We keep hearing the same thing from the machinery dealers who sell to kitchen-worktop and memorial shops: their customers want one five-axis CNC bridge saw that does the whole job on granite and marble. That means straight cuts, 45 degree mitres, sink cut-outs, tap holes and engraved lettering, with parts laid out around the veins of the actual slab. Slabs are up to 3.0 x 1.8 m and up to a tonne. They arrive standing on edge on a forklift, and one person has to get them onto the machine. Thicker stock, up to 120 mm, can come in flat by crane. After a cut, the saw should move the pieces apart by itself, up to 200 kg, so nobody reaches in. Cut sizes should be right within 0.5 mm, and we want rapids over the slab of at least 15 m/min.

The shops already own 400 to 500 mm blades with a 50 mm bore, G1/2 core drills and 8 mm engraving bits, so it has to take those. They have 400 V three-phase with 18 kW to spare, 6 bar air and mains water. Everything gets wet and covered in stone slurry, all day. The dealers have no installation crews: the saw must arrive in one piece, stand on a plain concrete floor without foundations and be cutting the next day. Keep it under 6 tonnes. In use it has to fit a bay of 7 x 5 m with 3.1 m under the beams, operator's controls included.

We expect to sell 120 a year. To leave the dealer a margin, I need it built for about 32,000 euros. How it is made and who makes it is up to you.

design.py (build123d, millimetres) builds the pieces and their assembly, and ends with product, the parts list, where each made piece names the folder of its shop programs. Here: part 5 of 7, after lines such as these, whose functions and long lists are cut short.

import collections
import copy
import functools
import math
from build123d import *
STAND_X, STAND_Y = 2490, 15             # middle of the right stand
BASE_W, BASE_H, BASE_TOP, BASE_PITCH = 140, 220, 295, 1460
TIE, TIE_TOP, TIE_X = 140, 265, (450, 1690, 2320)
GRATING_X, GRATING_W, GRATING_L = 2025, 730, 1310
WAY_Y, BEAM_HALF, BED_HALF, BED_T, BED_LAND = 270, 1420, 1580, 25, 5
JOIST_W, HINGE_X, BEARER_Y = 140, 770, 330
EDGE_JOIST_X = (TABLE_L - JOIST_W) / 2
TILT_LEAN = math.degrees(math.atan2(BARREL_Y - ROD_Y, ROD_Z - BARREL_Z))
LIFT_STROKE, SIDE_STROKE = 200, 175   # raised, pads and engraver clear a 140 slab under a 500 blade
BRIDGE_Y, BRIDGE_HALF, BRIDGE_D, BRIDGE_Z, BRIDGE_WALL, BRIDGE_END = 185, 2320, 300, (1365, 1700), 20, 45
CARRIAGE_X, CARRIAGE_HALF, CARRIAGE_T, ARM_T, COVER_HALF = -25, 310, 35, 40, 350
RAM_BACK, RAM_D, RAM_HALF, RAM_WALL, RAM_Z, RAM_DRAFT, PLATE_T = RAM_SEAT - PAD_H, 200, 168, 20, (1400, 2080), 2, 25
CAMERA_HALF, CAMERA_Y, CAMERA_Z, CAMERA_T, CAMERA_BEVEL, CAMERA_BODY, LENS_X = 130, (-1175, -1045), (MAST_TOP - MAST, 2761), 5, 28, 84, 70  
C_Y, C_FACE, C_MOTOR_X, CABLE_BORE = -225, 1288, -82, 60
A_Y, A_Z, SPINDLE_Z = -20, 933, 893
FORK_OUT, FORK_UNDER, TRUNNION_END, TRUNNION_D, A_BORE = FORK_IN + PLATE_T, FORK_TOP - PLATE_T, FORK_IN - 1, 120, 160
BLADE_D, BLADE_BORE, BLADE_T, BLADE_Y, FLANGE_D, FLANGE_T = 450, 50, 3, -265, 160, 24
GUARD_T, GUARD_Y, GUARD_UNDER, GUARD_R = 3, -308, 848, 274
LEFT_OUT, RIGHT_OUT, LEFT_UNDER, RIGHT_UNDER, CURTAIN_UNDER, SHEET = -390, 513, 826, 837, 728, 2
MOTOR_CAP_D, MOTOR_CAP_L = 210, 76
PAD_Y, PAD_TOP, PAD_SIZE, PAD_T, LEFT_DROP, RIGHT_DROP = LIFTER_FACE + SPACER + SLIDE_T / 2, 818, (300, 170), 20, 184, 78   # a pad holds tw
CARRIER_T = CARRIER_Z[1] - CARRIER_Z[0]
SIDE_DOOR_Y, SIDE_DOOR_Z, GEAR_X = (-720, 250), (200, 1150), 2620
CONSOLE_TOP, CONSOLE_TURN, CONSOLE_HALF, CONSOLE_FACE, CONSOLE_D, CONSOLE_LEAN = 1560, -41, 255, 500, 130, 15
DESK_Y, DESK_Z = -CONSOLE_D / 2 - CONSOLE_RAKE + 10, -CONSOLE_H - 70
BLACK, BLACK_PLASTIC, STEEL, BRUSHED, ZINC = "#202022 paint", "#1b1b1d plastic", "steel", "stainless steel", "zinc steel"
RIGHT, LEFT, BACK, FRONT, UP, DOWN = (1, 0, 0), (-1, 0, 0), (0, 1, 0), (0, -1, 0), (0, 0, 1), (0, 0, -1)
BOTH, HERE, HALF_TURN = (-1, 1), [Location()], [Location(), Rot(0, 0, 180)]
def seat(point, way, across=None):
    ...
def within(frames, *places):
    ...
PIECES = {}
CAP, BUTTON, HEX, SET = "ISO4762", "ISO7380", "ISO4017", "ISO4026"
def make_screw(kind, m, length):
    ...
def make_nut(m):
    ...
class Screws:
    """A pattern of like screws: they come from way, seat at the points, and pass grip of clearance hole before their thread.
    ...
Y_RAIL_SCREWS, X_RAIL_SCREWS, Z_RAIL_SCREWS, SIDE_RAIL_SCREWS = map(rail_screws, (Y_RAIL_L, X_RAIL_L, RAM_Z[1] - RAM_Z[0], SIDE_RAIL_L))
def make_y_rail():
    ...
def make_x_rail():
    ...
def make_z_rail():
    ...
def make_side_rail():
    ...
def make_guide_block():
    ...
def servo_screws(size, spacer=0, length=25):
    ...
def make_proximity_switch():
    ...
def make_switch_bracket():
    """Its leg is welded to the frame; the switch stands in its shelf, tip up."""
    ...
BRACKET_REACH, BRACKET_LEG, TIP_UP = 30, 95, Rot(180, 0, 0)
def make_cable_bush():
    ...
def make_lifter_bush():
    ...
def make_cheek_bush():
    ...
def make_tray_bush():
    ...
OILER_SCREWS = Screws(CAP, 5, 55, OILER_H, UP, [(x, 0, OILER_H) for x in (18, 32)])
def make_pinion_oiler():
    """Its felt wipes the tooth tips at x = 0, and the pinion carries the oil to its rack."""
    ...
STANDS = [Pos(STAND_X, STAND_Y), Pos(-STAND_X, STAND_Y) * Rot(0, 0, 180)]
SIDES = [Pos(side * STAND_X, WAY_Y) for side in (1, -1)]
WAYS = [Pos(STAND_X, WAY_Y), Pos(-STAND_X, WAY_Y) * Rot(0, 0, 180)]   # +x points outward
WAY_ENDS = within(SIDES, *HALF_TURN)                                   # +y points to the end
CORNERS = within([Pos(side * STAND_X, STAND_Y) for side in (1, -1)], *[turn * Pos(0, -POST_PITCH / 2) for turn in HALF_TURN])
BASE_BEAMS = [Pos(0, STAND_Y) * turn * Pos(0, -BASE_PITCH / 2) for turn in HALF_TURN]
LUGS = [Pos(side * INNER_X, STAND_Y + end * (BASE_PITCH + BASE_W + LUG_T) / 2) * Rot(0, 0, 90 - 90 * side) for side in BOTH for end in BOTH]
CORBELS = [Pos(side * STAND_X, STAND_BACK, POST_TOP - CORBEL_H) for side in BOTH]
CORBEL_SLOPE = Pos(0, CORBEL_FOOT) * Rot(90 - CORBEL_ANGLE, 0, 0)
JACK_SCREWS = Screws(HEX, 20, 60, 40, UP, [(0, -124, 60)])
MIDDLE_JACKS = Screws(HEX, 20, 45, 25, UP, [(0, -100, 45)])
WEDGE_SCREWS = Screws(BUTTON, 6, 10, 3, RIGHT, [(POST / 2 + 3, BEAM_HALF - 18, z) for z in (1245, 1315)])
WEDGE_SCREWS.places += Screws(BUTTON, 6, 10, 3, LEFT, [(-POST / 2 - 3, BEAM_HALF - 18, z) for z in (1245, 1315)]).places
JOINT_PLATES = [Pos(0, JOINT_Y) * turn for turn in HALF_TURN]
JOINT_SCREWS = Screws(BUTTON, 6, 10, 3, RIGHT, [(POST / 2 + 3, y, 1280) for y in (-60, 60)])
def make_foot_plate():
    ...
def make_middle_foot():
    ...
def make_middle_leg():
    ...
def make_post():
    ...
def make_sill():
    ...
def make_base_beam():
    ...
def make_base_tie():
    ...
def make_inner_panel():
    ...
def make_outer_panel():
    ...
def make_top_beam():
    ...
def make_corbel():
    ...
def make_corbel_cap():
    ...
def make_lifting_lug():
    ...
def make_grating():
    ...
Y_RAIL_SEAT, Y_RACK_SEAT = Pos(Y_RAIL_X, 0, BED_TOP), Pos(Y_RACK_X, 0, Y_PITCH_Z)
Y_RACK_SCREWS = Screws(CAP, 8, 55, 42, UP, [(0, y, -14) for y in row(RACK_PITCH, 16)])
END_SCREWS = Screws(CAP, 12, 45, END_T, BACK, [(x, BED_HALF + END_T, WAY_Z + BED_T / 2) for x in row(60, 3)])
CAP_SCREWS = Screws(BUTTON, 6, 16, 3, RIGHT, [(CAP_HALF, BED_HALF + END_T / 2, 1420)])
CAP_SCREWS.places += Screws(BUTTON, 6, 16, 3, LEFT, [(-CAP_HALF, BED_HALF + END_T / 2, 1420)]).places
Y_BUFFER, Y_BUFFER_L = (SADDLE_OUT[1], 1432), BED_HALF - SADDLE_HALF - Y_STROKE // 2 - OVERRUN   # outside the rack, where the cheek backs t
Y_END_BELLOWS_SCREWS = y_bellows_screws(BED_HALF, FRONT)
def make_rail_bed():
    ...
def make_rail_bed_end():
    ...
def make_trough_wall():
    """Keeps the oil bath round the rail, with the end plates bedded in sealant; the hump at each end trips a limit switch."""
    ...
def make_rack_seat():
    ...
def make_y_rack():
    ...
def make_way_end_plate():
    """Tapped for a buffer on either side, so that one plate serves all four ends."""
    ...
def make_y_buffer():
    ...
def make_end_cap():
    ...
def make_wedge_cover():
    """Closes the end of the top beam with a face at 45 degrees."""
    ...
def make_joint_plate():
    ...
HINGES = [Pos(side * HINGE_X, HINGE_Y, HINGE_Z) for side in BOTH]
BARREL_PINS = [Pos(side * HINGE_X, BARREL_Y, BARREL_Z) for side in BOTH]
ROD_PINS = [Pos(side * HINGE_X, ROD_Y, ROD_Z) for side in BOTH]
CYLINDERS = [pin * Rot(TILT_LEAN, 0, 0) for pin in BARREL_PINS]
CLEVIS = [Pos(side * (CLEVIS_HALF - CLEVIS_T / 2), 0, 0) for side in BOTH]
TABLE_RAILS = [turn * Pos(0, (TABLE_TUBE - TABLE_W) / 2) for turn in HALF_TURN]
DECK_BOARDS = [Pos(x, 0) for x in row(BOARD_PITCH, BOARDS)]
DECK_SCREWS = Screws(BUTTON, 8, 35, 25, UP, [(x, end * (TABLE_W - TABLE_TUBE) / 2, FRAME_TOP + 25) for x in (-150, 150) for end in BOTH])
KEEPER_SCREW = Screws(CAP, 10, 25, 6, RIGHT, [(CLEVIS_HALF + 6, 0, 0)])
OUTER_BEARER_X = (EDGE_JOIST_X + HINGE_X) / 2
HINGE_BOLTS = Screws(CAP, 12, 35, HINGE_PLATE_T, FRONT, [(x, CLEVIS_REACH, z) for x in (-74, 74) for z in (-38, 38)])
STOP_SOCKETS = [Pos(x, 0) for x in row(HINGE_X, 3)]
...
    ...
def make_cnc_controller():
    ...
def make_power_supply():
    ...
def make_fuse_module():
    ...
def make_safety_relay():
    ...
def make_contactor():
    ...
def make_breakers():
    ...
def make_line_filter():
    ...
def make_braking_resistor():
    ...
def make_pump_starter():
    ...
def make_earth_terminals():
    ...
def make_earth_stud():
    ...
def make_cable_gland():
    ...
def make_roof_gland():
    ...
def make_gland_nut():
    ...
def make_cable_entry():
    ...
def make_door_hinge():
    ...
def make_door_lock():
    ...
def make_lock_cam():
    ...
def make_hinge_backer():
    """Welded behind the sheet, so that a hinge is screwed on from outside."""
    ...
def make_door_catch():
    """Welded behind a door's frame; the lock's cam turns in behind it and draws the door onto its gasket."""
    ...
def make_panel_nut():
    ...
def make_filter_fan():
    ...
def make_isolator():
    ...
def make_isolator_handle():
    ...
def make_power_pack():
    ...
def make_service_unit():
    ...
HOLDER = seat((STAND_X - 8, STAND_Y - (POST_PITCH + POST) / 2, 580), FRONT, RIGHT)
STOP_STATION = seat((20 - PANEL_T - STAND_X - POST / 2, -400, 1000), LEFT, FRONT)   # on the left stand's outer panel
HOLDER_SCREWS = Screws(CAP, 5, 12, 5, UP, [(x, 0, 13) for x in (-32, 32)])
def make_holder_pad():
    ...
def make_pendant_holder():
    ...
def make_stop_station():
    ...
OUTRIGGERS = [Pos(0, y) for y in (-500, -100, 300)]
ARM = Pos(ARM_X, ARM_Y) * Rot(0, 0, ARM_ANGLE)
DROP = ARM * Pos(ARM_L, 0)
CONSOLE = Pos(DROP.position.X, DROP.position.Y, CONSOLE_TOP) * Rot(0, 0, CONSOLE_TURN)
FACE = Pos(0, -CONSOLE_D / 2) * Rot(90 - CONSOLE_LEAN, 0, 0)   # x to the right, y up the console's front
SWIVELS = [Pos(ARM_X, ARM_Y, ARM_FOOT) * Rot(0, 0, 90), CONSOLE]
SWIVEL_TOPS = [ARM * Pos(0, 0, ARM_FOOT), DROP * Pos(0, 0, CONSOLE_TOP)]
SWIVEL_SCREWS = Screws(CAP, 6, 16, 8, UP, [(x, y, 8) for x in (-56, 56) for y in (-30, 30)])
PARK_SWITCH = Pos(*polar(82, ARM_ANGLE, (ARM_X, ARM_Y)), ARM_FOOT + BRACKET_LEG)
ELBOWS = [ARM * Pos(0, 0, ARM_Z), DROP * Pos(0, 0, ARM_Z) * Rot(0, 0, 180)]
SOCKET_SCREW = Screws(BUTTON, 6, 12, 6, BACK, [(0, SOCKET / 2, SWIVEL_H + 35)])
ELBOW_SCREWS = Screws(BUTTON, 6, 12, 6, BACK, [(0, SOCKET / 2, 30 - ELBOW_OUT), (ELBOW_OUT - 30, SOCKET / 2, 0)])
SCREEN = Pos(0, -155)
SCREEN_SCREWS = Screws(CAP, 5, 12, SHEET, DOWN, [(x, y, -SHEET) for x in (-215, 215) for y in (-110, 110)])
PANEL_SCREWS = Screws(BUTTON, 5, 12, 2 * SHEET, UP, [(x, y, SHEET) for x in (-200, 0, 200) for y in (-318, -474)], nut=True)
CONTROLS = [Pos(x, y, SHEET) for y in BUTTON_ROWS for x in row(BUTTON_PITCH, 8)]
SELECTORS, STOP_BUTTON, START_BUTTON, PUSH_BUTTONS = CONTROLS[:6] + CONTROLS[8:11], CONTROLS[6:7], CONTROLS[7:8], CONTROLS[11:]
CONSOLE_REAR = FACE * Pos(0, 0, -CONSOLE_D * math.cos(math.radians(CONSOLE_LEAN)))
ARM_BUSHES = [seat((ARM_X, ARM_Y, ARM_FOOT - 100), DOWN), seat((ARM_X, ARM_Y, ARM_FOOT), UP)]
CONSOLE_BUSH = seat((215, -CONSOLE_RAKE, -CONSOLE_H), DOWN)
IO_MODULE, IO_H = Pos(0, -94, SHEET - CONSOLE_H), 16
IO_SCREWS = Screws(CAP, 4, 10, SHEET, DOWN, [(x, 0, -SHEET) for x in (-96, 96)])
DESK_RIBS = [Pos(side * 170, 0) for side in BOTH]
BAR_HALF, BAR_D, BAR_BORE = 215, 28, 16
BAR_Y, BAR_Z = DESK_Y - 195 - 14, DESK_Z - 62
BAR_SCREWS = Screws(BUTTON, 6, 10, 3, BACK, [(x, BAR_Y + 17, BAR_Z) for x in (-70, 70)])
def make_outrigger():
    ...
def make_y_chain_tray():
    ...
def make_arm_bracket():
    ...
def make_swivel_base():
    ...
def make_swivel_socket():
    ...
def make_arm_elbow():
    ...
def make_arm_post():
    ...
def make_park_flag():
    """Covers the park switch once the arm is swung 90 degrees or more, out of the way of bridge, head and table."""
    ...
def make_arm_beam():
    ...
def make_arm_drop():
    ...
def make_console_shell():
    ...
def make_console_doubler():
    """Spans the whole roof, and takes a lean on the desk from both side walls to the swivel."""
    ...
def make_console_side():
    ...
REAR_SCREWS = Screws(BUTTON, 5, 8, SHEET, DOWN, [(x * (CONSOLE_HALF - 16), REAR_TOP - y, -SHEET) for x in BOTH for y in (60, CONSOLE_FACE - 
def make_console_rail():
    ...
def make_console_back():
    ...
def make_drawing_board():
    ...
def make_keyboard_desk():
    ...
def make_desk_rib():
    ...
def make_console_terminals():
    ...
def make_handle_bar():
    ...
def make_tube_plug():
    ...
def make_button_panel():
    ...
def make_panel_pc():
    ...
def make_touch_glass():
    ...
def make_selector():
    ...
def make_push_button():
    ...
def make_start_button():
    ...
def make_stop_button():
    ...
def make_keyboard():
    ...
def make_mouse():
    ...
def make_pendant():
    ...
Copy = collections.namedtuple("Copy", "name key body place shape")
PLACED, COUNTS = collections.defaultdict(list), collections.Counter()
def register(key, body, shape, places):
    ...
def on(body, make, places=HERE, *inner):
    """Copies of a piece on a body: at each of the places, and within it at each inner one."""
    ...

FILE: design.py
def screwed(body, screws, places=HERE, *inner):
    size = screws.kind, screws.m, screws.length
    exposed = screws.kind == BUTTON or screws.kind == CAP and screws.m <= 6   # A2 in the spray; the larger cap screws are class 12.9
    PIECES[screws.title] = {"bought": "{} M{}x{}".format(*size), **({"finish": BRUSHED} if exposed else {})}
    return register(screws, body, make_screw(*size), screws.at(*within(places, *inner or HERE)).places)


def nutted(body, screws, places=HERE, *inner):
    PIECES[screws.nut.title] = {"bought": f"ISO7040 M{screws.m}", "finish": BRUSHED}
    seats = screws.at(*within(places, *inner or HERE)).places
    return register(screws.nut, body, make_nut(screws.m), within(seats, Pos(0, 0, -screws.grip) * Rot(180, 0, 0)))


def copies(*what):
    """Each of what is a piece, a screw pattern, a copy, or a list of these."""
    return [c for item in what for c in (copies(*item) if isinstance(item, list) else [item] if isinstance(item, Copy) else PLACED[item])]


def names(*what):
    return [c.name for c in copies(*what)]


def name(what, index=0):
    return names(what)[index]


def joined(how, first, *others):
    """Joins each copy of first to those of the others that it touches."""
    boxes = {c.name: c.shape.bounding_box(optimal=False) for c in copies(first, *others)}

    def touch(a, b):
        return all(low <= high + 0.3 for p, q in ((a, b), (b, a)) for low, high in zip(boxes[p].min, boxes[q].max))

    return [[a, b, how] for a in names(first) for b in names(*others) if touch(a, b)]


def put(what, way=UP, travel=200, together=False):
    """Steps of the order; way is in each copy's own coordinates, and copies that come from one side share a step."""
    steps = collections.defaultdict(list)
    for c in copies(what):
        place = copies(what)[0].place if together else c.place
        steps[tuple(round(v, 6) + 0 for v in (place * Pos(way)).position - place.position)].append(c.name)
    return [{"put": group, "from": list(side), "travel": travel} for side, group in steps.items()]


def unit(parts, way=UP, travel=200):
    """The parts of a bought unit go in as one, the way that the first of them does."""
    return put(parts, way, travel, together=True)


def tighten(*what, room=2):
    screws = [step for item in what for step in put(item, UP, copies(item)[0].key.length + room)]
    return screws + [step for item in what if isinstance(item, Screws) and item.nut for step in put(item.nut, UP, item.nut.length)]


def aside(group, steps, way, travel):
    return [{"group": group, "steps": steps}, {"put": ["@" + group], "from": list(way), "travel": travel}]


def point(place, at=(0, 0, 0)):
    return [round(v, 3) for v in (place * Pos(at)).position]


def joint(title, kind, parent, child, at, axis, travel=None, **more):
    return {"name": title, "type": kind, "on": parent, "moves": child, "at": list(at), "axis": list(axis), **({"range": list(travel)} if travel else {}), **more}


def meshed(follower, drive, ratio, *pair):
    return {"follows": follower, "drive": drive, "ratio": ratio, "between": list(pair)}


def geared(*couple):
    """Inside one bought reducer or ball screw."""
    return {**meshed(*couple), "unit": True}


def drive(title, pair, rated, peak, speed, brake=False):
    return {"joint": title, "by": pair, "rated": round(rated, 1), "peak": round(peak, 1), "speed": speed, "brake": brake}


def run(body, frame, *points):
    """Corners of a cable's way on one body; a fourth number is that corner's radius."""
    return [(body, (frame * Pos(p[:3])).position, p[3:]) for p in points]


def in_lane(lane, corners):
    """The way of one cable in a loom: it keeps its place across the loom through every corner."""
    ways = [(b[1] - a[1]).normalized() for a, b in zip(corners, corners[1:])]
    offset, moved = Vector(lane[0], 0, -lane[1]), []
    for (body, at, radius), before, after in zip(corners, ways[:1] + ways, ways + ways[-1:]):
        middle = (before + after).normalized()
        mitred = offset - before * (offset.dot(middle) / before.dot(middle))
        inward = mitred.dot((after - before).normalized()) * before.dot(middle) if radius else 0
        moved.append((body, at + mitred, [r - inward for r in radius]))
        offset = mitred - after * mitred.dot(after)
    return moved


def cable(d, *runs, finish="black rubber"):
    """Straight between its corners, which are rounded to four diameters where there is room."""
    corners, through = [corner for part in runs for corner in part], []
    spans = [b[1] - a[1] for a, b in zip(corners, corners[1:])]
    reach = [0, *[(c[2] or [4 * d])[0] * math.tan(math.radians(a.get_angle(b)) / 2) for c, a, b in zip(corners[1:], spans, spans[1:])], 0]
    fit = [min(1, 0.98 * span.length / max(a + b, 1)) for span, a, b in zip(spans, reach, reach[1:])]
    for k, span in enumerate(spans):
        way = span.normalized()
        for n, sign in ((k, 1), (k + 1, -1)):
            at = corners[n][1] + way * sign * reach[n] * min(fit[max(n - 1, 0):n + 1])
            if not through or (at - Vector(through[-1][1])).length > 4 or n == len(spans):
                through.append([corners[n][0], [round(v, 1) for v in at], [round(v, 3) for v in way]])
    return {"d": d, "finish": finish, "through": through}


def terminal(kind, index=0, end=-1, across=0, stand=2840):
    """From the upper or lower terminal strip of a unit in the cabinet, out to the wiring plane."""
    _, h, d, places = GEAR[kind]
    y, z = places[index]
    return run("frame", WORLD, *[(x, y + across, z + end * (h / 2 - 12)) for x in (GEAR_X + d - 14, stand)])


WORLD, HEAD = Location(), [CARRIAGE]
MOTOR_SCREWS, HEAD_MOTOR_SCREWS = servo_screws(130), servo_screws(110)
ROD_EYES = [pin * Rot(90, 0, 0) for pin in ROD_PINS]
WALL_BELLOWS_SCREWS = [x_bellows_screws(side * BRIDGE_HALF, (-side, 0, 0)) for side in BOTH]
COVER_BELLOWS_SCREWS = [x_bellows_screws(side * COVER_HALF, (side, 0, 0), 3) for side in BOTH]
PADS = [CARRIAGE * lifter * LIFT_SLIDE * drop for lifter, drop in zip(LIFTERS, PAD_DROPS)]
SIDE_ROD = CARRIAGE * SIDE_SLIDE * Pos(0, 0, -SIDE_STROKE)
BLADE = CARRIAGE * Pos(0, BLADE_Y, SPINDLE_Z)
PANEL, BEHIND_PANEL = [CONSOLE * FACE], Pos(0, 0, -SHEET)

if __name__ == "__main__":
    assembly = Compound(children=[
        # bellows and drag chains
        *on("frame", make_pleated_bellows_front, SIDES),  # Pleated bellows front
        *on("frame", make_pleated_bellows_rear, SIDES),  # Pleated bellows rear
        *on("bridge", make_pleated_bellows_left),  # Pleated bellows left
        *on("bridge", make_pleated_bellows_right),  # Pleated bellows right
        *on("left pad", make_pleated_bellows_left_boot, PADS[:1]),  # Pleated bellows left boot
        *on("right pad", make_pleated_bellows_right_boot, PADS[1:]),  # Pleated bellows right boot
        *on("frame", make_flexible_drag_chain_y),  # Flexible drag chain y
        *on("bridge", make_flexible_drag_chain_x),  # Flexible drag chain x
        *on("carriage", make_flexible_drag_chain_z, HEAD),  # Flexible drag chain z
        # base and stands
        *on("frame", make_base_beam, BASE_BEAMS),  # Base beam
        *on("frame", make_base_tie, [Pos(side * x, STAND_Y) for side in BOTH for x in TIE_X]),  # Base tie
        *on("frame", make_foot_plate, CORNERS),  # Foot plate
        *on("frame", make_middle_foot, BASE_BEAMS),  # Middle foot
        *on("frame", make_middle_leg, BASE_BEAMS),  # Middle leg
        *screwed("frame", JACK_SCREWS, CORNERS),  # Hex bolt M20x60
        *screwed("frame", MIDDLE_JACKS, BASE_BEAMS),  # Hex bolt M20x45
        *on("frame", make_post, CORNERS),  # Post
        *on("frame", make_sill, STANDS),  # Sill
        *on("frame", make_inner_panel, STANDS),  # Inner panel
        *on("frame", make_outer_panel, STANDS),  # Outer panel
        *on("frame", make_top_beam, SIDES),  # Top beam
        *on("frame", make_corbel, CORBELS),  # Corbel
        *on("frame", make_corbel_cap, CORBELS, CORBEL_SLOPE),  # Corbel cap
        *on("frame", make_lifting_lug, LUGS),  # Lifting lug
        *on("frame", make_grating, [Pos(side * GRATING_X, STAND_Y) for side in BOTH]),  # Grating
        # Y ways
        *on("frame", make_rail_bed, WAYS),  # Rail bed
        *on("frame", make_rail_bed_end, WAYS),  # Rail bed end
        *on("frame", make_trough_wall, WAYS, *HALF_TURN),  # Trough wall
        *on("frame", make_y_rail, WAYS, Y_RAIL_SEAT),  # Y rail
        *screwed("frame", Y_RAIL_SCREWS, WAYS, Y_RAIL_SEAT),  # Cap screw M8x30
        *on("frame", make_rack_seat, WAYS, Y_RACK_SEAT),  # Rack seat
        *on("frame", make_y_rack, WAYS, Y_RACK_SEAT),  # Y rack
        *screwed("frame", Y_RACK_SCREWS, WAYS, Y_RACK_SEAT),  # Cap screw M8x55
        *on("frame", make_way_end_plate, WAY_ENDS),  # Way end plate
        *screwed("frame", END_SCREWS, WAY_ENDS),  # Cap screw M12x45
        *on("frame", make_y_buffer, WAYS, *[seat((Y_BUFFER[0], end * BED_HALF, Y_BUFFER[1]), (0, -end, 0)) for end in BOTH]),  # Y buffer
        *on("frame", make_end_cap, WAY_ENDS),  # End cap
        *screwed("frame", CAP_SCREWS, WAY_ENDS),  # Button screw M6x16
        *on("frame", make_wedge_cover, WAY_ENDS),  # Wedge cover
        *screwed("frame", WEDGE_SCREWS, WAY_ENDS),  # Button screw M6x10
        *on("frame", make_joint_plate, SIDES, *JOINT_PLATES),  # Joint plate
        *screwed("frame", JOINT_SCREWS, SIDES, *JOINT_PLATES),  # Button screw M6x10
        *screwed("frame", Y_END_BELLOWS_SCREWS, WAY_ENDS),  # Button screw M5x10
        # table hinges and tilt cylinders
        *on("frame", make_table_rest, [Pos(side * HINGE_X, STAND_Y + BASE_PITCH / 2) for side in BOTH]),  # Table rest
        *on("frame", make_hinge_pad, HINGES),  # Hinge pad
        *on("frame", make_hinge_plate, HINGES),  # Hinge plate
        *screwed("frame", HINGE_BOLTS, HINGES),  # Cap screw M12x35
        *on("frame", make_clevis_lug, HINGES + BARREL_PINS, *CLEVIS),  # Clevis lug
        *on("frame", make_clevis_pin, HINGES + BARREL_PINS),  # Clevis pin
        *on("frame", make_pin_keeper, HINGES + BARREL_PINS),  # Pin keeper
        *screwed("frame", KEEPER_SCREW, HINGES + BARREL_PINS),  # Cap screw M10x25
        *on("left barrel", make_tilt_barrel, CYLINDERS[:1]),  # Tilt barrel
        *on("right barrel", make_tilt_barrel, CYLINDERS[1:]),  # Tilt barrel
        *on("left rod", make_tilt_rod, CYLINDERS[:1]),  # Tilt rod
        *on("right rod", make_tilt_rod, CYLINDERS[1:]),  # Tilt rod
        *on("frame", make_switch_bracket, [TABLE_SWITCH, PARK_SWITCH]),  # Switch bracket
        *on("frame", make_proximity_switch, [TABLE_SWITCH, PARK_SWITCH], TIP_UP),  # Proximity switch
        # table
        *on("table", make_table_rail, TABLE_RAILS),  # Table rail
        *on("table", make_table_joist, [Pos(side * x, 0) for side in BOTH for x in (HINGE_X, EDGE_JOIST_X)]),  # Table joist
        *on("table", make_middle_bearer, HALF_TURN, Pos(0, BEARER_Y)),  # Middle bearer
        *on("table", make_outer_bearer, HALF_TURN, *[Pos(side * OUTER_BEARER_X, BEARER_Y) for side in BOTH]),  # Outer bearer
        *on("table", make_stop_socket, STOP_SOCKETS),  # Stop socket
        *on("table", make_socket_plate, STOP_SOCKETS),  # Socket plate
        *on("frame", make_stop_socket, STOP_HOLDERS),  # Stop socket
        *on("frame", make_socket_plate, STOP_HOLDERS),  # Socket plate
        *on("frame", make_slab_stop, STOP_HOLDERS),  # Slab stop
        *on("table", make_knuckle_plate, HINGES),  # Knuckle plate
        *on("table", make_knuckle, HINGES),  # Knuckle
        *on("table", make_hinge_bush, HINGES),  # Hinge bush
        *on("table", make_clevis_lug, ROD_EYES, *CLEVIS),  # Clevis lug
        *on("table", make_clevis_pin, ROD_PINS),  # Clevis pin
        *on("table", make_pin_keeper, ROD_PINS),  # Pin keeper
        *screwed("table", KEEPER_SCREW, ROD_PINS),  # Cap screw M10x25
        *on("table", make_deck_board, DECK_BOARDS),  # Deck board
        *screwed("table", DECK_SCREWS, DECK_BOARDS),  # Button screw M8x35
        # bridge and saddles
        *on("bridge", make_bridge_beam),  # Bridge beam
        *on("bridge", make_x_rail, X_RAIL_SEATS),  # X rail
        *screwed("bridge", X_RAIL_SCREWS, X_RAIL_SEATS),  # Cap screw M8x30
        *on("bridge", make_x_rack, [X_RACK_SEAT]),  # X rack
        *screwed("bridge", X_RACK_SCREWS, [X_RACK_SEAT]),  # Cap screw M8x35
        *on("bridge", make_switch_dog, X_DOGS),  # Switch dog
        *screwed("bridge", DOG_SCREW, X_DOGS),  # Cap screw M6x45
        *on("bridge", make_saddle_wall, SADDLE_WALLS),  # Saddle wall
        *on("bridge", make_beam_pad, BEAM_PADS),  # Beam pad
        *screwed("bridge", BEAM_BOLTS, BEAM_ENDS),  # Cap screw M16x60
        *on("bridge", make_saddle_sole, SADDLES),  # Saddle sole
        *on("bridge", make_saddle_cheek, SADDLES),  # Saddle cheek
        *on("bridge", make_saddle_end, SADDLES, *SADDLE_ENDS),  # Saddle end
        *on("bridge", make_guide_block, SADDLES, *Y_BLOCKS),  # Guide block
        *screwed("bridge", Y_BLOCK_SCREWS, SADDLES),  # Cap screw M8x35
        *on("bridge", make_proximity_switch, SADDLES[:1], *Y_SWITCHES),  # Proximity switch
        *on("bridge", make_saddle_cover, SADDLES),  # Saddle cover
        *on("bridge", make_saddle_cover_side, SADDLES),  # Saddle cover side
        *screwed("bridge", SADDLE_COVER_SCREWS[0], SADDLES),  # Button screw M6x12
        *screwed("bridge", SADDLE_COVER_SCREWS[1], SADDLES),  # Button screw M6x12
        *screwed("bridge", SADDLE_BELLOWS_SCREWS, SADDLES, *HALF_TURN),  # Button screw M5x10
        *screwed("bridge", WALL_BELLOWS_SCREWS[0]),  # Button screw M5x12
        *screwed("bridge", WALL_BELLOWS_SCREWS[1]),  # Button screw M5x12
        *on("bridge", make_x_buffer, [seat((side * BRIDGE_HALF, *X_BUFFER), (-side, 0, 0)) for side in (1, -1)]),  # X buffer
        *on("bridge", make_tray_bracket, TRAY_BRACKETS),  # Tray bracket
        *on("bridge", make_chain_lug),  # Chain lug
        *screwed("bridge", TRAY_BRACKET_SCREWS, TRAY_BRACKETS),  # Cap screw M8x30
        *on("bridge", make_x_chain_tray),  # X chain tray
        *on("bridge", make_cable_tray),  # Cable tray
        *on("bridge", make_tray_bush, [TRAY_BUSH]),  # Tray bush
        *screwed("bridge", X_CHAIN_FOOT_SCREWS),  # Cap screw M6x20
        *nutted("bridge", X_CHAIN_FOOT_SCREWS),  # Lock nut M6
        *screwed("bridge", Y_CHAIN_HEAD_SCREWS),  # Cap screw M6x16
        *on("bridge", make_splash_gusset),  # Splash gusset
        *on("bridge", make_splash_wall),  # Splash wall
        *on("bridge", make_splash_front_gusset),  # Splash front gusset
        *screwed("bridge", SPLASH_SCREWS),  # Cap screw M8x20
        *on("bridge", make_flap_hanger),  # Flap hanger
        *screwed("bridge", HANGER_SCREWS),  # Button screw M6x16
        *nutted("bridge", HANGER_SCREWS),  # Lock nut M6
        *on("bridge", make_rear_splash_flap),  # Rear splash flap
        *on("bridge", make_splash_flap),  # Splash flap
        *on("bridge", make_flap_strip),  # Flap strip
        *screwed("bridge", FLAP_SCREWS),  # Button screw M6x25
        *nutted("bridge", FLAP_SCREWS),  # Lock nut M6
        # Y drive
        *on("bridge", make_y_reducer_case),  # Y reducer case
        *screwed("bridge", Y_GEARBOX_SCREWS),  # Cap screw M12x40
        *on("bridge", make_y_servo, [Y_MOTOR]),  # Y servo
        *screwed("bridge", MOTOR_SCREWS, [Y_MOTOR]),  # Cap screw M8x25
        *on("bridge", make_flange_bearing_housing, SADDLES),  # Flange bearing housing
        *screwed("bridge", BEARING_BOLTS, SADDLES),  # Hex bolt M16x35
        *on("bridge", make_pinion_oiler, SADDLES, Y_OILER),  # Pinion oiler
        *screwed("bridge", OILER_SCREWS, SADDLES, Y_OILER),  # Cap screw M5x55
        *on("Y rotor", make_y_servo_rotor, [Y_MOTOR]),  # Y servo rotor
        *on("Y rotor", make_y_reducer_input, [Y_MOTOR]),  # Y reducer input
        *on("cross shaft", make_y_reducer_output, [Y_DRIVE]),  # Y reducer output
        *on("cross shaft", make_shaft_coupling, COUPLINGS),  # Shaft coupling
        *on("cross shaft", make_cross_shaft, CROSS_SHAFTS),  # Cross shaft
        *on("cross shaft", make_shaft_key, CROSS_SHAFTS, SHAFT_KEY),  # Shaft key
        *on("cross shaft", make_y_pinion, Y_PINIONS),  # Y pinion
        *screwed("cross shaft", Y_PINION_SCREW, Y_PINIONS),  # Set screw M8x12
        *on("cross shaft", make_flange_bearing_insert, SADDLES),  # Flange bearing insert
        *screwed("cross shaft", INSERT_SCREW, SADDLES),  # Set screw M6x6
        # carriage
        *on("carriage", make_carriage, HEAD),  # Carriage
        *on("carriage", make_guide_block, HEAD, *X_BLOCKS[0], *X_BLOCKS[1], *Z_BLOCKS),  # Guide block
        *screwed("carriage", X_TOP_SCREWS, HEAD),  # Cap screw M8x50
        *screwed("carriage", X_LOW_SCREWS, HEAD),  # Cap screw M8x45
        *screwed("carriage", Z_BLOCK_SCREWS, HEAD),  # Cap screw M8x45
        *on("carriage", make_proximity_switch, HEAD, X_SWITCH, *Z_SWITCHES),  # Proximity switch
        *on("carriage", make_striker, HEAD, *STRIKERS),  # Striker
        *screwed("carriage", STRIKER_SCREWS, HEAD, *STRIKERS),  # Cap screw M10x55
        *on("carriage", make_left_carriage_cover, HEAD),  # Left carriage cover
        *on("carriage", make_right_carriage_cover, HEAD),  # Right carriage cover
        *on("carriage", make_oil_meter, HEAD, *[seat(stud.position, FRONT, RIGHT) for stud in METER_STUDS.places]),  # Oil meter
        *screwed("carriage", SIDE_COVER_SCREWS[0], HEAD),  # Button screw M6x16
        *screwed("carriage", SIDE_COVER_SCREWS[1], HEAD),  # Button screw M6x16
        *screwed("carriage", COVER_BELLOWS_SCREWS[0], HEAD),  # Button screw M5x12
        *nutted("carriage", COVER_BELLOWS_SCREWS[0], HEAD),  # Lock nut M5
        *screwed("carriage", COVER_BELLOWS_SCREWS[1], HEAD),  # Button screw M5x12
        *nutted("carriage", COVER_BELLOWS_SCREWS[1], HEAD),  # Lock nut M5
        *on("carriage", make_nut_bracket, HEAD),  # Nut bracket
        *screwed("carriage", NUT_BRACKET_SCREWS, HEAD),  # Cap screw M10x40
        *on("carriage", make_z_buffer, HEAD, *Z_BUFFERS),  # Z buffer
        *on("carriage", make_z_top_buffer, HEAD, *Z_TOP_BUFFERS),  # Z top buffer
        *on("carriage", make_ball_nut, HEAD),  # Ball nut
        *screwed("carriage", NUT_SCREWS, HEAD),  # Cap screw M8x30
        *on("carriage", make_lubricator, HEAD),  # Lubricator
        *screwed("carriage", LUBRICATOR_SCREWS, HEAD),  # Cap screw M6x16
        *on("carriage", make_pinion_oiler, HEAD, X_OILER),  # Pinion oiler
        *screwed("carriage", OILER_SCREWS, HEAD, X_OILER),  # Cap screw M5x55
        # X drive
        *on("carriage", make_x_reducer_case, HEAD, X_DRIVE),  # X reducer case
        *screwed("carriage", X_REDUCER_SCREWS, HEAD, X_DRIVE),  # Cap screw M8x30
        *on("carriage", make_x_servo, HEAD, X_MOTOR),  # X servo
        *screwed("carriage", MOTOR_SCREWS, HEAD, X_MOTOR),  # Cap screw M8x25
        *on("X rotor", make_x_servo_rotor, HEAD, X_MOTOR),  # X servo rotor
        *on("X rotor", make_x_reducer_input, HEAD, X_MOTOR),  # X reducer input
        *on("X pinion", make_x_reducer_output, HEAD, X_DRIVE),  # X reducer output
        *on("X pinion", make_pinion_key, HEAD, X_KEY),  # Pinion key
        *on("X pinion", make_x_pinion, HEAD, X_PINION),  # X pinion
        *screwed("X pinion", X_PINION_SCREW, HEAD, X_PINION),  # Set screw M8x12
        # camera mast and junction box
        *on("carriage", make_mast_foot, HEAD),  # Mast foot
        *screwed("carriage", MAST_SCREWS, HEAD),  # Cap screw M10x30
        *on("carriage", make_mast, HEAD, BOOM),  # Mast
        *on("carriage", make_cable_bush, HEAD, BOOM * MAST_BUSH),  # Cable bush
        *on("carriage", make_boom, HEAD, BOOM),  # Boom
        *on("carriage", make_camera_floor, HEAD, BOOM),  # Camera floor
        *on("carriage", make_camera_strap, HEAD, BOOM),  # Camera strap
        *on("carriage", make_camera, HEAD, BOOM),  # Camera
        *screwed("carriage", CAMERA_SCREWS, HEAD, BOOM),  # Cap screw M5x16
        *on("carriage", make_camera_hood, HEAD, BOOM),  # Camera hood
        *on("carriage", make_camera_hood_side, HEAD, BOOM * Pos(-CAMERA_HALF, 0), BOOM * Pos(CAMERA_HALF - SHEET, 0)),  # Camera hood side
        *screwed("carriage", CAMERA_HOOD_SCREWS, HEAD, BOOM),  # Button screw M5x8
        *on("carriage", make_chain_tower, HEAD),  # Chain tower
        *screwed("carriage", Z_CHAIN_FOOT_SCREWS, HEAD),  # Cap screw M6x20
        *nutted("carriage", Z_CHAIN_FOOT_SCREWS, HEAD),  # Lock nut M6
        *on("carriage", make_box_bracket, HEAD),  # Box bracket
        *on("carriage", make_chain_shelf, HEAD),  # Chain shelf
        *screwed("carriage", X_CHAIN_HEAD_SCREWS, HEAD),  # Cap screw M6x12
        *on("carriage", make_junction_box, HEAD, BOX),  # Junction box
        *screwed("carriage", BOX_SCREWS, HEAD, BOX),  # Cap screw M5x16
        *on("carriage", make_sensor_board, HEAD, BOX * BOARD),  # Sensor board
        *screwed("carriage", BOARD_SCREWS, HEAD, BOX * BOARD),  # Cap screw M3x8
        *on("carriage", make_junction_lid, HEAD, BOX),  # Junction lid
        *screwed("carriage", BOX_LID_SCREWS, HEAD, BOX),  # Cap screw M4x35

        # ram and Z drive
        *on("ram", make_ram, HEAD),  # Ram
        *on("ram", make_z_rail, HEAD, *Z_RAIL_SEATS),  # Z rail
        *screwed("ram", Z_RAIL_SCREWS, HEAD, *Z_RAIL_SEATS),  # Cap screw M8x30
        *on("ram", make_switch_dog, HEAD, *Z_DOGS),  # Switch dog
        *screwed("ram", DOG_SCREW, HEAD, *Z_DOGS),  # Cap screw M6x45
        *on("ram", make_ram_head_plate, HEAD),  # Ram head plate
        *screwed("ram", RAM_TOP_SCREWS, HEAD),  # Cap screw M10x45
        *on("ram", make_thrust_bearing_outer, HEAD, STOOL),  # Thrust bearing outer
        *on("ram", make_motor_stool, HEAD, STOOL),  # Motor stool
        *on("ram", make_bearing_retainer, HEAD, STOOL),  # Bearing retainer
        *screwed("ram", RETAINER_SCREWS, HEAD, STOOL),  # Cap screw M5x16
        *on("ram", make_z_reducer_case, HEAD, Z_DRIVE),  # Z reducer case
        *screwed("ram", Z_REDUCER_SCREWS, HEAD, Z_DRIVE),  # Cap screw M8x60
        *on("ram", make_z_servo, HEAD, Z_MOTOR),  # Z servo
        *screwed("ram", MOTOR_SCREWS, HEAD, Z_MOTOR),  # Cap screw M8x25
        *on("Z rotor", make_z_servo_rotor, HEAD, Z_MOTOR),  # Z servo rotor
        *on("Z rotor", make_z_reducer_input, HEAD, Z_MOTOR),  # Z reducer input
        *on("Z screw", make_ball_screw, HEAD, STOOL),  # Ball screw
        *on("Z screw", make_thrust_bearing_inner, HEAD, STOOL),  # Thrust bearing inner
        *on("Z screw", make_locknut, HEAD, STOOL),  # Locknut
        *on("Z screw", make_screw_key, HEAD, STOOL * SCREW_KEY),  # Screw key
        *on("Z screw", make_z_reducer_output, HEAD, Z_DRIVE),  # Z reducer output
        *on("ram", make_chain_plate, HEAD),  # Chain plate
        *screwed("ram", Z_PLATE_SCREWS, HEAD),  # Cap screw M8x20
        *screwed("ram", Z_CHAIN_HEAD_SCREWS, HEAD),  # Cap screw M6x12
        *screwed("ram", STAY_STUD, HEAD, *HOOD_STAYS),  # Set screw M8x30
        *on("ram", make_hood_stay, HEAD, *HOOD_STAYS),  # Hood stay
        *on("ram", make_hood, HEAD),  # Hood
        *screwed("ram", HOOD_SCREW, HEAD, *HOOD_STAYS),  # Button screw M8x20
        # C drive
        *on("ram", make_ram_foot_plate, HEAD),  # Ram foot plate
        *on("ram", make_dowel, HEAD, Pos(*DOWEL_AT[0], RAM_Z[0])),  # Dowel
        *on("ram", make_diamond_pin, HEAD, Pos(*DOWEL_AT[1], RAM_Z[0]) * Rot(0, 0, DOWEL_LINE)),  # Diamond pin
        *screwed("ram", RAM_FOOT_SCREWS, HEAD),  # Cap screw M12x50
        *on("ram", make_c_reducer_case, HEAD),  # C reducer case
        *screwed("ram", C_CASE_SCREWS, HEAD),  # Cap screw M10x45
        *on("ram", make_head_servo, HEAD, C_MOTOR),  # Head servo
        *screwed("ram", HEAD_MOTOR_SCREWS, HEAD, C_MOTOR),  # Cap screw M8x25
        *on("C rotor", make_head_servo_rotor, HEAD, C_MOTOR),  # Head servo rotor
        *on("C rotor", make_c_reducer_input, HEAD, C_MOTOR),  # C reducer input
        # fork and A drive
        *on("fork", make_c_reducer_output, HEAD),  # C reducer output
        *on("fork", make_neck, HEAD),  # Neck
        *on("fork", make_swivel_plate, HEAD),  # Swivel plate
        *screwed("fork", NECK_SCREWS, HEAD),  # Cap screw M12x80
        *on("fork", make_fork_cheek, HEAD, *CHEEKS),  # Fork cheek
        *on("fork", make_fork_rib, HEAD),  # Fork rib
        *on("fork", make_cheek_bush, HEAD, *[seat((side * FORK_OUT, *CHEEK_WAY), (side, 0, 0)) for side in BOTH]),  # Cheek bush
        *on("fork", make_fascia, HEAD),  # Fascia
        *on("fork", make_cable_bush, HEAD, FASCIA_BUSH),  # Cable bush
        *on("fork", make_name_plate, HEAD),  # Name plate
        *screwed("fork", FASCIA_SCREWS, HEAD),  # Button screw M6x16
        *on("fork", make_a_reducer_case, HEAD),  # A reducer case
        *screwed("fork", A_CASE_SCREWS, HEAD),  # Cap screw M8x40
        *on("fork", make_motor_adapter, HEAD, A_MOTOR),  # Motor adapter
        *on("fork", make_head_servo, HEAD, A_MOTOR),  # Head servo
        *screwed("fork", A_MOTOR_SCREWS, HEAD, A_MOTOR),  # Cap screw M8x50
        *on("A rotor", make_head_servo_rotor, HEAD, A_MOTOR),  # Head servo rotor
        *on("A rotor", make_a_reducer_input, HEAD, A_MOTOR),  # A reducer input
        *on("fork", make_a_bearing_outer, HEAD, TRUNNIONS[0]),  # A bearing outer
        *on("fork", make_bearing_cap, HEAD),  # Bearing cap
        *screwed("fork", BEARING_CAP_SCREWS, HEAD),  # Cap screw M8x30
        *on("fork", make_valve_island, HEAD),  # Valve island
        *screwed("fork", ISLAND_SCREWS, HEAD),  # Cap screw M6x60
        *on("fork", make_drive_housing, HEAD),  # Drive housing
        *on("fork", make_drive_housing_front, HEAD),  # Drive housing front
        *on("fork", make_motor_cap, HEAD, seat((LEFT_OUT - MOTOR_CAP_L, *A_AT), RIGHT)),  # Motor cap
        *on("fork", make_side_spindle_housing, HEAD),  # Side spindle housing
        *on("fork", make_side_spindle_lid, HEAD),  # Side spindle lid
        *screwed("fork", HOUSING_SCREWS[0], HEAD),  # Button screw M6x16
        *screwed("fork", HOUSING_SCREWS[1], HEAD),  # Button screw M6x16
        *on("fork", make_curtain_angle, HEAD),  # Curtain angle
        *screwed("fork", CURTAIN_SCREWS, HEAD),  # Button screw M5x12
        *nutted("fork", CURTAIN_SCREWS, HEAD),  # Lock nut M5
        *on("fork", make_slit_curtain, HEAD),  # Slit curtain
        *screwed("fork", CURTAIN_CLAMP_SCREWS, HEAD),  # Button screw M5x16
        *nutted("fork", CURTAIN_CLAMP_SCREWS, HEAD),  # Lock nut M5
        # vacuum lifters
        *on("fork", make_lifter_plate, HEAD, *LIFTER_PLATES),  # Lifter plate
        *on("fork", make_lifter_bush, HEAD, *LIFTER_BUSHES),  # Lifter bush
        *screwed("fork", LIFTER_BOLTS, HEAD, *CHEEKS),  # Cap screw M10x40
        *on("fork", make_lifter_floor, HEAD, *LIFTERS),  # Lifter floor
        *on("fork", make_lifter_roof, HEAD, *LIFTERS),  # Lifter roof
        *on("fork", make_slide_spacer, HEAD, *within(within(LIFTERS, LIFT_SLIDE), *SLIDE_SPACERS)),  # Slide spacer
        *on("fork", make_air_slide_body, HEAD, *within(LIFTERS, LIFT_SLIDE)),  # Air slide body
        *screwed("fork", SLIDE_SCREWS, HEAD, *within(LIFTERS, LIFT_SLIDE)),  # Cap screw M8x120
        *on("fork", make_vacuum_ejector, HEAD, *LIFTERS),  # Vacuum ejector
        *screwed("fork", EJECTOR_SCREWS, HEAD, *LIFTERS),  # Cap screw M5x50
        *screwed("fork", BOOT_TOP_SCREWS, HEAD, *LIFTERS),  # Cap screw M4x12
        *on("fork", make_lifter_housing, HEAD, *LIFTERS),  # Lifter housing
        *screwed("fork", LIFTER_SCREWS[0], HEAD, *LIFTERS),  # Cap screw M5x12
        *screwed("fork", LIFTER_SCREWS[1], HEAD, *LIFTERS),  # Cap screw M5x12
        *on("left pad", make_air_slide_rods, PADS[:1]),  # Air slide rods
        *on("left pad", make_vacuum_pad, PADS[:1]),  # Vacuum pad
        *on("left pad", make_pad_seal, PADS[:1]),  # Pad seal
        *on("left pad", make_hose_fitting, PADS[:1], Pos(*VACUUM_PORT)),  # Hose fitting
        *on("left pad", make_pad_screw_seal, PADS[:1], *PAD_SCREWS.places),  # Pad screw seal
        *on("left pad", make_boot_screw_seal, PADS[:1], *BOOT_FOOT_SCREWS.places),  # Boot screw seal
        *screwed("left pad", PAD_SCREWS, PADS[:1]),  # Button screw M8x35
        *screwed("left pad", BOOT_FOOT_SCREWS, PADS[:1]),  # Button screw M5x30
        *on("right pad", make_air_slide_rods, PADS[1:]),  # Air slide rods
        *on("right pad", make_vacuum_pad, PADS[1:]),  # Vacuum pad
        *on("right pad", make_pad_seal, PADS[1:]),  # Pad seal
        *on("right pad", make_hose_fitting, PADS[1:], Pos(*VACUUM_PORT)),  # Hose fitting
        *on("right pad", make_pad_screw_seal, PADS[1:], *PAD_SCREWS.places),  # Pad screw seal
        *on("right pad", make_boot_screw_seal, PADS[1:], *BOOT_FOOT_SCREWS.places),  # Boot screw seal
        *screwed("right pad", PAD_SCREWS, PADS[1:]),  # Button screw M8x35
        *screwed("right pad", BOOT_FOOT_SCREWS, PADS[1:]),  # Button screw M5x30
        # side spindle
        *on("fork", make_side_rail, HEAD, SIDE_RAIL_SEAT),  # Side rail
        *screwed("fork", SIDE_RAIL_SCREWS, HEAD, SIDE_RAIL_SEAT),  # Cap screw M8x30
        *on("fork", make_side_cylinder, HEAD, SIDE_SLIDE),  # Side cylinder
        *screwed("fork", SIDE_CYLINDER_SCREWS, HEAD, SIDE_SLIDE),  # Cap screw M8x90
        *on("side slide", make_side_cylinder_rod, [SIDE_ROD]),  # Side cylinder rod
        *on("side slide", make_guide_block, HEAD, *SIDE_BLOCKS),  # Guide block
        *on("side slide", make_slide_upright, HEAD),  # Slide upright
        *screwed("side slide", SIDE_BLOCK_SCREWS, HEAD),  # Cap screw M8x35
        *on("side slide", make_spindle_carrier, HEAD),  # Spindle carrier
        *screwed("side slide", UPRIGHT_SCREWS, HEAD),  # Cap screw M10x40
        *screwed("side slide", CARRIER_SCREW, [SIDE_ROD]),  # Cap screw M10x35
        *on("side slide", make_side_spindle, HEAD),  # Side spindle
        *screwed("side slide", SIDE_SPINDLE_SCREWS, HEAD),  # Cap screw M6x25
        *on("side slide", make_spindle_sleeve, HEAD),  # Spindle sleeve
        *screwed("side slide", SLEEVE_SCREWS[0], HEAD),  # Button screw M5x10
        *screwed("side slide", SLEEVE_SCREWS[1], HEAD),  # Button screw M5x10
        *on("side slide", make_side_nozzle, HEAD, *NOZZLES),  # Side nozzle
        *on("side slide", make_hose_fitting, HEAD, *within(NOZZLES, Pos(0, 0, CARRIER_T))),  # Hose fitting
        *on("side rotor", make_side_spindle_rotor, HEAD),  # Side spindle rotor
        *on("side rotor", make_collet, HEAD),  # Collet
        *on("side rotor", make_engraving_bit, HEAD),  # Engraving bit
        # cradle, guard and blade
        *on("cradle", make_cradle_tube, HEAD),  # Cradle tube
        *on("cradle", make_trunnion, HEAD, *TRUNNIONS),  # Trunnion
        *on("cradle", make_a_reducer_output, HEAD, TRUNNIONS[1]),  # A reducer output
        *screwed("cradle", A_OUTPUT_SCREWS, HEAD, TRUNNIONS[1]),  # Cap screw M10x80
        *on("cradle", make_a_bearing_inner, HEAD, TRUNNIONS[0]),  # A bearing inner
        *on("cradle", make_stub_axle, HEAD, TRUNNIONS[0]),  # Stub axle
        *screwed("cradle", AXLE_SCREWS, HEAD, TRUNNIONS[0]),  # Cap screw M10x50
        *on("cradle", make_saw_spindle, HEAD),  # Saw spindle
        *screwed("cradle", TAIL_SCREWS, HEAD),  # Cap screw M6x25
        *on("cradle", make_spindle_plug, HEAD, SPINDLE_PLUG),  # Spindle plug
        *on("cradle", make_hose_fitting, HEAD, *JACKET_PORTS),  # Hose fitting
        *on("cradle", make_water_union, HEAD, UNION),  # Water union
        *screwed("cradle", UNION_SCREWS, HEAD, UNION),  # Cap screw M5x16
        *on("cradle", make_guard_back, HEAD),  # Guard back
        *screwed("cradle", GUARD_SCREWS, HEAD),  # Button screw M6x16
        *on("cradle", make_guard_band, HEAD),  # Guard band
        *on("cradle", make_guard_front, HEAD),  # Guard front
        *on("cradle", make_laser_bracket, HEAD),  # Laser bracket
        *on("cradle", make_line_laser, HEAD, LASER),  # Line laser
        *screwed("cradle", LASER_SCREW, HEAD, LASER),  # Button screw M8x20
        *on("cradle", make_guard_cover, HEAD),  # Guard cover
        *on("cradle", make_knob_boss, HEAD, *[seat((x, GUARD_Y, z), FRONT) for x, z in KNOB_AT]),  # Knob boss
        *on("cradle", make_guard_knob, HEAD, *[seat((x, COVER_FACE, z), FRONT) for x, z in KNOB_AT]),  # Guard knob
        *on("cradle", make_tail_flap, HEAD),  # Tail flap
        *screwed("cradle", TAIL_FLAP_SCREWS, HEAD),  # Button screw M5x16
        *nutted("cradle", TAIL_FLAP_SCREWS, HEAD),  # Lock nut M5
        *on("cradle", make_water_valve, HEAD),  # Water valve
        *screwed("cradle", VALVE_SCREWS, HEAD),  # Cap screw M5x16
        *nutted("cradle", VALVE_SCREWS, HEAD),  # Lock nut M5
        *on("cradle", make_blade_nozzle, HEAD, Pos(VALVE_OUTLET)),  # Blade nozzle
        *on("cradle", make_rear_nozzle, HEAD, Pos(REAR_OUTLET)),  # Rear nozzle
        *on("blade", make_saw_spindle_rotor, HEAD),  # Saw spindle rotor
        *on("blade", make_water_union_rotor, HEAD, UNION),  # Water union rotor
        *on("blade", make_flange_key, HEAD, FLANGE_KEY),  # Flange key
        *on("blade", make_blade_flange, [BLADE], Location(), Pos(0, -BLADE_T) * Rot(0, 0, 180)),  # Blade flange
        *on("blade", make_saw_blade, [BLADE]),  # Saw blade
        *on("blade", make_arbor_nut, [BLADE], Pos(0, -BLADE_T - FLANGE_T)),  # Arbor nut
        # cabinet and power pack
        *on("frame", make_shelf_bracket, SHELVES),  # Shelf bracket
        *on("frame", make_cabinet_floor),  # Cabinet floor
        *screwed("frame", SHELF_SCREWS, SHELVES[:2]),  # Cap screw M8x20
        *nutted("frame", SHELF_SCREWS, SHELVES[:2]),  # Lock nut M8
        *on("frame", make_cabinet_back),  # Cabinet back
        *on("frame", make_cabinet_side),  # Cabinet side
        *on("frame", make_cabinet_roof),  # Cabinet roof
        *on("frame", make_mounting_plate),  # Mounting plate
        *on("frame", make_servo_drive, gear_places("servo")),  # Servo drive
        *on("frame", make_saw_inverter, gear_places("saw inverter")),  # Saw inverter
        *on("frame", make_side_inverter, gear_places("side inverter")),  # Side inverter
        *on("frame", make_cnc_controller, gear_places("controller")),  # Cnc controller
        *on("frame", make_power_supply, gear_places("supply")),  # Power supply
        *on("frame", make_fuse_module, gear_places("fuses")),  # Fuse module
        *on("frame", make_safety_relay, gear_places("safety relay")),  # Safety relay
        *on("frame", make_contactor, gear_places("contactor")),  # Contactor
        *on("frame", make_breakers, gear_places("breakers")),  # Breakers
        *on("frame", make_line_filter, gear_places("filter")),  # Line filter
        *on("frame", make_braking_resistor, gear_places("resistor")),  # Braking resistor
        *on("frame", make_pump_starter, gear_places("starter")),  # Pump starter
        *on("frame", make_earth_terminals, gear_places("earth")),  # Earth terminals
        *[screw for kind in GEAR for screw in screwed("frame", GEAR_SCREWS[kind], gear_places(kind))],  # Cap screw M5x8
        *on("frame", make_front_door_frame),  # Front door frame
        *on("frame", make_side_door_frame),  # Side door frame
        *on("frame", make_front_door_seal),  # Front door seal
        *on("frame", make_side_door_seal),  # Side door seal
        *on("frame", make_front_door),  # Front door
        *on("frame", make_side_door),  # Side door
        *on("frame", make_door_hinge, DOOR_HINGES),  # Door hinge
        *screwed("frame", HINGE_SCREWS, DOOR_HINGES),  # Button screw M5x16
        *on("frame", make_hinge_backer, DOOR_HINGES, *HINGE_LEAVES),  # Hinge backer
        *on("frame", make_door_lock, DOOR_LOCKS),  # Door lock
        *on("frame", make_panel_nut, DOOR_LOCKS, BEHIND_PANEL),  # Panel nut
        *on("frame", make_lock_cam, DOOR_LOCKS),  # Lock cam
        *screwed("frame", CAM_SCREW, DOOR_LOCKS),  # Cap screw M6x12
        *on("frame", make_door_catch, DOOR_LOCKS),  # Door catch
        *on("frame", make_earth_stud, EARTH_STUDS),  # Earth stud
        *on("frame", make_cable_gland, CABINET_GLANDS[:1]),  # Cable gland
        *on("frame", make_roof_gland, CABINET_GLANDS[1:]),  # Roof gland
        *on("frame", make_gland_nut, CABINET_GLANDS, BEHIND_PANEL),  # Gland nut
        *on("frame", make_cable_entry, [LOOM_ENTRY]),  # Cable entry
        *screwed("frame", ENTRY_SCREWS, [LOOM_ENTRY]),  # Button screw M5x20
        *nutted("frame", ENTRY_SCREWS, [LOOM_ENTRY]),  # Lock nut M5
        *on("frame", make_filter_fan, VENTS),  # Filter fan
        *screwed("frame", VENT_SCREWS, VENTS),  # Button screw M5x20
        *nutted("frame", VENT_SCREWS, VENTS),  # Lock nut M5
        *on("frame", make_isolator, [ISOLATOR]),  # Isolator
        *on("frame", make_isolator_handle, [ISOLATOR]),  # Isolator handle
        *screwed("frame", ISOLATOR_SCREWS, [ISOLATOR]),  # Button screw M5x20
        *nutted("frame", ISOLATOR_SCREWS, [ISOLATOR]),  # Lock nut M5
        *on("frame", make_service_unit, [SERVICES]),  # Service unit
        *screwed("frame", SERVICE_SCREWS, [SERVICES]),  # Cap screw M5x16
        *nutted("frame", SERVICE_SCREWS, [SERVICES]),  # Lock nut M5
        *on("frame", make_power_pack),  # Power pack
        *screwed("frame", PACK_SCREWS, SHELVES[2:]),  # Cap screw M8x25
        *nutted("frame", PACK_SCREWS, SHELVES[2:]),  # Lock nut M8
        *on("frame", make_holder_pad, [HOLDER, STOP_STATION]),  # Holder pad
        *on("frame", make_pendant_holder, [HOLDER]),  # Pendant holder
        *on("frame", make_stop_station, [STOP_STATION]),  # Stop station
        *screwed("frame", HOLDER_SCREWS, [HOLDER, STOP_STATION]),  # Cap screw M5x12
        *on("frame", make_outrigger, OUTRIGGERS),  # Outrigger
        *on("frame", make_y_chain_tray),  # Y chain tray
        *screwed("frame", Y_CHAIN_FOOT_SCREWS),  # Cap screw M6x20
        *nutted("frame", Y_CHAIN_FOOT_SCREWS),  # Lock nut M6
        # console arm
        *on("frame", make_arm_bracket),  # Arm bracket
        *on("frame", make_cable_bush, ARM_BUSHES),  # Cable bush
        *on("frame", make_swivel_base, SWIVELS[:1]),  # Swivel base
        *screwed("frame", SWIVEL_SCREWS, SWIVELS[:1]),  # Cap screw M6x16
        *on("arm", make_swivel_socket, SWIVEL_TOPS),  # Swivel socket
        *screwed("arm", SOCKET_SCREW, SWIVEL_TOPS),  # Button screw M6x12
        *on("arm", make_arm_post, [ARM]),  # Arm post
        *on("arm", make_park_flag, [ARM]),  # Park flag
        *on("arm", make_arm_beam, [ARM]),  # Arm beam
        *on("arm", make_arm_drop, [DROP]),  # Arm drop
        *on("arm", make_arm_elbow, ELBOWS),  # Arm elbow
        *screwed("arm", ELBOW_SCREWS, ELBOWS),  # Button screw M6x12
        # console
        *on("console", make_swivel_base, [CONSOLE]),  # Swivel base
        *screwed("console", SWIVEL_SCREWS, [CONSOLE]),  # Cap screw M6x16
        *on("console", make_console_shell, [CONSOLE]),  # Console shell
        *on("console", make_cable_bush, [CONSOLE], CONSOLE_BUSH),  # Cable bush
        *on("console", make_console_doubler, [CONSOLE]),  # Console doubler
        *on("console", make_console_side, [CONSOLE], Pos(-CONSOLE_HALF, 0), Pos(CONSOLE_HALF - SHEET, 0)),  # Console side
        *on("console", make_console_rail, [CONSOLE * CONSOLE_REAR], *[Pos(side * (CONSOLE_HALF - 16), 0) for side in BOTH]),  # Console rail
        *on("console", make_console_back, [CONSOLE * CONSOLE_REAR]),  # Console back
        *screwed("console", REAR_SCREWS, [CONSOLE * CONSOLE_REAR]),  # Button screw M5x8
        *on("console", make_drawing_board, PANEL),  # Drawing board
        *on("console", make_keyboard_desk, [CONSOLE]),  # Keyboard desk
        *on("console", make_desk_rib, [CONSOLE], *DESK_RIBS),  # Desk rib
        *on("console", make_console_terminals, [CONSOLE], IO_MODULE),  # Console terminals

        *screwed("console", IO_SCREWS, [CONSOLE], IO_MODULE),  # Cap screw M4x10
        *on("console", make_handle_bar, [CONSOLE]),  # Handle bar
        *on("console", make_tube_plug, [CONSOLE], *[seat((side * BAR_HALF, BAR_Y, BAR_Z), (side, 0, 0)) for side in BOTH]),  # Tube plug
        *screwed("console", BAR_SCREWS, [CONSOLE]),  # Button screw M6x10
        *on("console", make_panel_pc, PANEL, SCREEN),  # Panel pc
        *on("console", make_touch_glass, PANEL, SCREEN),  # Touch glass
        *screwed("console", SCREEN_SCREWS, PANEL, SCREEN),  # Cap screw M5x12
        *on("console", make_button_panel, PANEL),  # Button panel
        *screwed("console", PANEL_SCREWS, PANEL),  # Button screw M5x12
        *nutted("console", PANEL_SCREWS, PANEL),  # Lock nut M5
        *on("console", make_selector, PANEL, *SELECTORS),  # Selector
        *on("console", make_stop_button, PANEL, *STOP_BUTTON),  # Stop button
        *on("console", make_start_button, PANEL, *START_BUTTON),  # Start button
        *on("console", make_push_button, PANEL, *PUSH_BUTTONS),  # Push button
        *on("console", make_panel_nut, PANEL, *within(CONTROLS, BEHIND_PANEL)),  # Panel nut
        *on("console", make_keyboard, [CONSOLE], Pos(-20, DESK_Y - 105, DESK_Z)),  # Keyboard
        *on("console", make_mouse, [CONSOLE], Pos(CONSOLE_HALF + 70, DESK_Y - 85, DESK_Z)),  # Mouse
        *on("console", make_pendant, [CONSOLE], Pos(165, -20, 0)),  # Pendant
    ])

    bodies = {"frame": []}
    for placed in copies(*PLACED):
        bodies.setdefault(placed.body, []).append(placed.name)

    # ------------------------------------------------------------ joins
    lugs, blocks, slides, rods, backers = (copies(make) for make in (make_clevis_lug, make_guide_block, make_air_slide_body, make_air_slide_rods, make_hinge_backer))
    holder_pads, brackets, catches, socket_plates = (copies(make) for make in (make_holder_pad, make_switch_bracket, make_door_catch, make_socket_plate))
    welds = [
        (make_post, make_foot_plate, make_sill, make_base_beam, make_inner_panel, make_outer_panel, make_top_beam, make_corbel, make_lifting_lug, holder_pads[0]),
        (make_outer_panel, holder_pads[1]),
        (make_base_beam, make_base_tie, make_middle_leg, make_table_rest, make_hinge_pad, lugs[4:8], socket_plates[3:], brackets[0]),
        (make_stop_socket, make_socket_plate),
        (make_arm_bracket, brackets[1]),
        (make_arm_post, make_park_flag),
        (make_middle_leg, make_middle_foot),
        (make_sill, make_inner_panel, make_outer_panel, copies(make_shelf_bracket)[1:3]),
        (make_post, copies(make_shelf_bracket)[::3]),
        (make_top_beam, make_inner_panel, make_outer_panel, make_corbel, make_rail_bed, make_rail_bed_end, make_outrigger, make_arm_bracket),
        (make_corbel, make_corbel_cap),
        (make_rail_bed, make_rail_bed_end, make_trough_wall),
        (make_rail_bed_end, make_trough_wall),
        (make_outrigger, make_y_chain_tray),
        (make_hinge_plate, lugs[:4]),
        (make_table_joist, make_table_rail, make_middle_bearer, make_outer_bearer, make_knuckle_plate, lugs[8:]),
        (make_table_rail, socket_plates[:3], make_knuckle_plate),
        (make_knuckle_plate, make_knuckle),
        (make_saddle_end, make_saddle_wall, make_saddle_sole, make_saddle_cheek),
        (make_saddle_wall, make_saddle_sole, make_beam_pad),
        (make_saddle_cover, make_saddle_cover_side),
        (make_x_chain_tray, make_tray_bracket),
        (make_cable_tray, make_x_chain_tray, make_tray_bracket, make_chain_lug),
        (make_splash_wall, make_splash_gusset, make_splash_front_gusset),
        (make_mast_foot, make_mast, make_chain_tower, make_box_bracket),
        (make_boom, make_mast, make_camera_floor, make_camera_strap),
        (make_camera_strap, make_camera_floor),
        (make_box_bracket, make_chain_shelf),
        (make_camera_hood, make_camera_hood_side),
        (make_fork_cheek, make_swivel_plate, make_fork_rib),
        (make_fork_rib, make_swivel_plate),
        (make_drive_housing, make_drive_housing_front, make_motor_cap),
        (make_side_spindle_housing, make_side_spindle_lid),
        (make_lifter_plate, make_lifter_floor, make_lifter_roof),
        (make_cradle_tube, make_trunnion),
        (make_guard_band, make_guard_back, make_guard_front, make_laser_bracket),
        (make_knob_boss, make_guard_front),
        (make_cabinet_back, make_cabinet_floor, make_cabinet_roof, make_cabinet_side, make_mounting_plate),
        (make_cabinet_side, make_cabinet_floor, make_cabinet_roof, make_side_door_frame, backers[1::2]),
        (make_front_door_frame, make_cabinet_floor, make_cabinet_roof, make_cabinet_back, make_cabinet_side, catches[0]),
        (make_side_door_frame, catches[1]),
        (make_front_door, backers[:4:2]),
        (make_side_door, backers[4::2]),
        *zip(copies(make_earth_stud), (make_shelf_bracket, make_front_door, make_side_door, make_cabinet_side)),
        (make_console_side, make_console_shell, make_console_doubler, make_console_rail, make_drawing_board),
        (make_console_shell, make_keyboard_desk, make_console_doubler),
        (make_desk_rib, make_console_shell, make_keyboard_desk),
    ]
    joins = [
        *[seam for weld in welds for seam in joined("weld", *weld)],
        *joined("press", make_hinge_bush, make_knuckle),
        *joined("press", make_a_bearing_inner, make_stub_axle),
        *joined("press", make_cable_bush, make_mast, make_fascia, make_arm_bracket, make_console_shell),
        *joined("press", make_tube_plug, make_handle_bar),
        *joined("press", make_cheek_bush, make_fork_cheek),
        *joined("press", make_lifter_bush, make_lifter_plate),
        *joined("press", make_tray_bush, make_cable_tray),
        *joined("press", [make_dowel, make_diamond_pin], make_ram),
        *joined("clamp", make_shaft_coupling, make_y_reducer_output, make_cross_shaft),
        *joined("glue", make_front_door_seal, make_front_door_frame),
        *joined("glue", make_side_door_seal, make_side_door_frame),
        *joined("rests", make_slab_stop, make_stop_socket),
        *joined("glue", make_pad_seal, make_vacuum_pad),
        *joined("glue", make_touch_glass, make_panel_pc),
        *joined("rests", make_grating, make_base_tie),
        *joined("rests", [make_keyboard, make_mouse], make_keyboard_desk),
        *joined("rests", make_pendant, make_console_shell),
        *joined("press", make_collet, make_engraving_bit),   # the collet grips all round because its nut draws it into the taper
    ]

    # ------------------------------------------------------------ axes
    y_middle, c_axis, a_axis = WAY_Y - BRIDGE_Y, point(CARRIAGE, (0, C_Y, C_FACE)), point(CARRIAGE, (0, *A_AT))
    tilt_way = point(Rot(TILT_LEAN, 0, 0), UP)
    console_away = {"console turn": -45, "arm swing": 95}
    tools_up = {"left lift": LEFT_DROP, "right lift": RIGHT_DROP, "side lift": SIDE_STROKE}
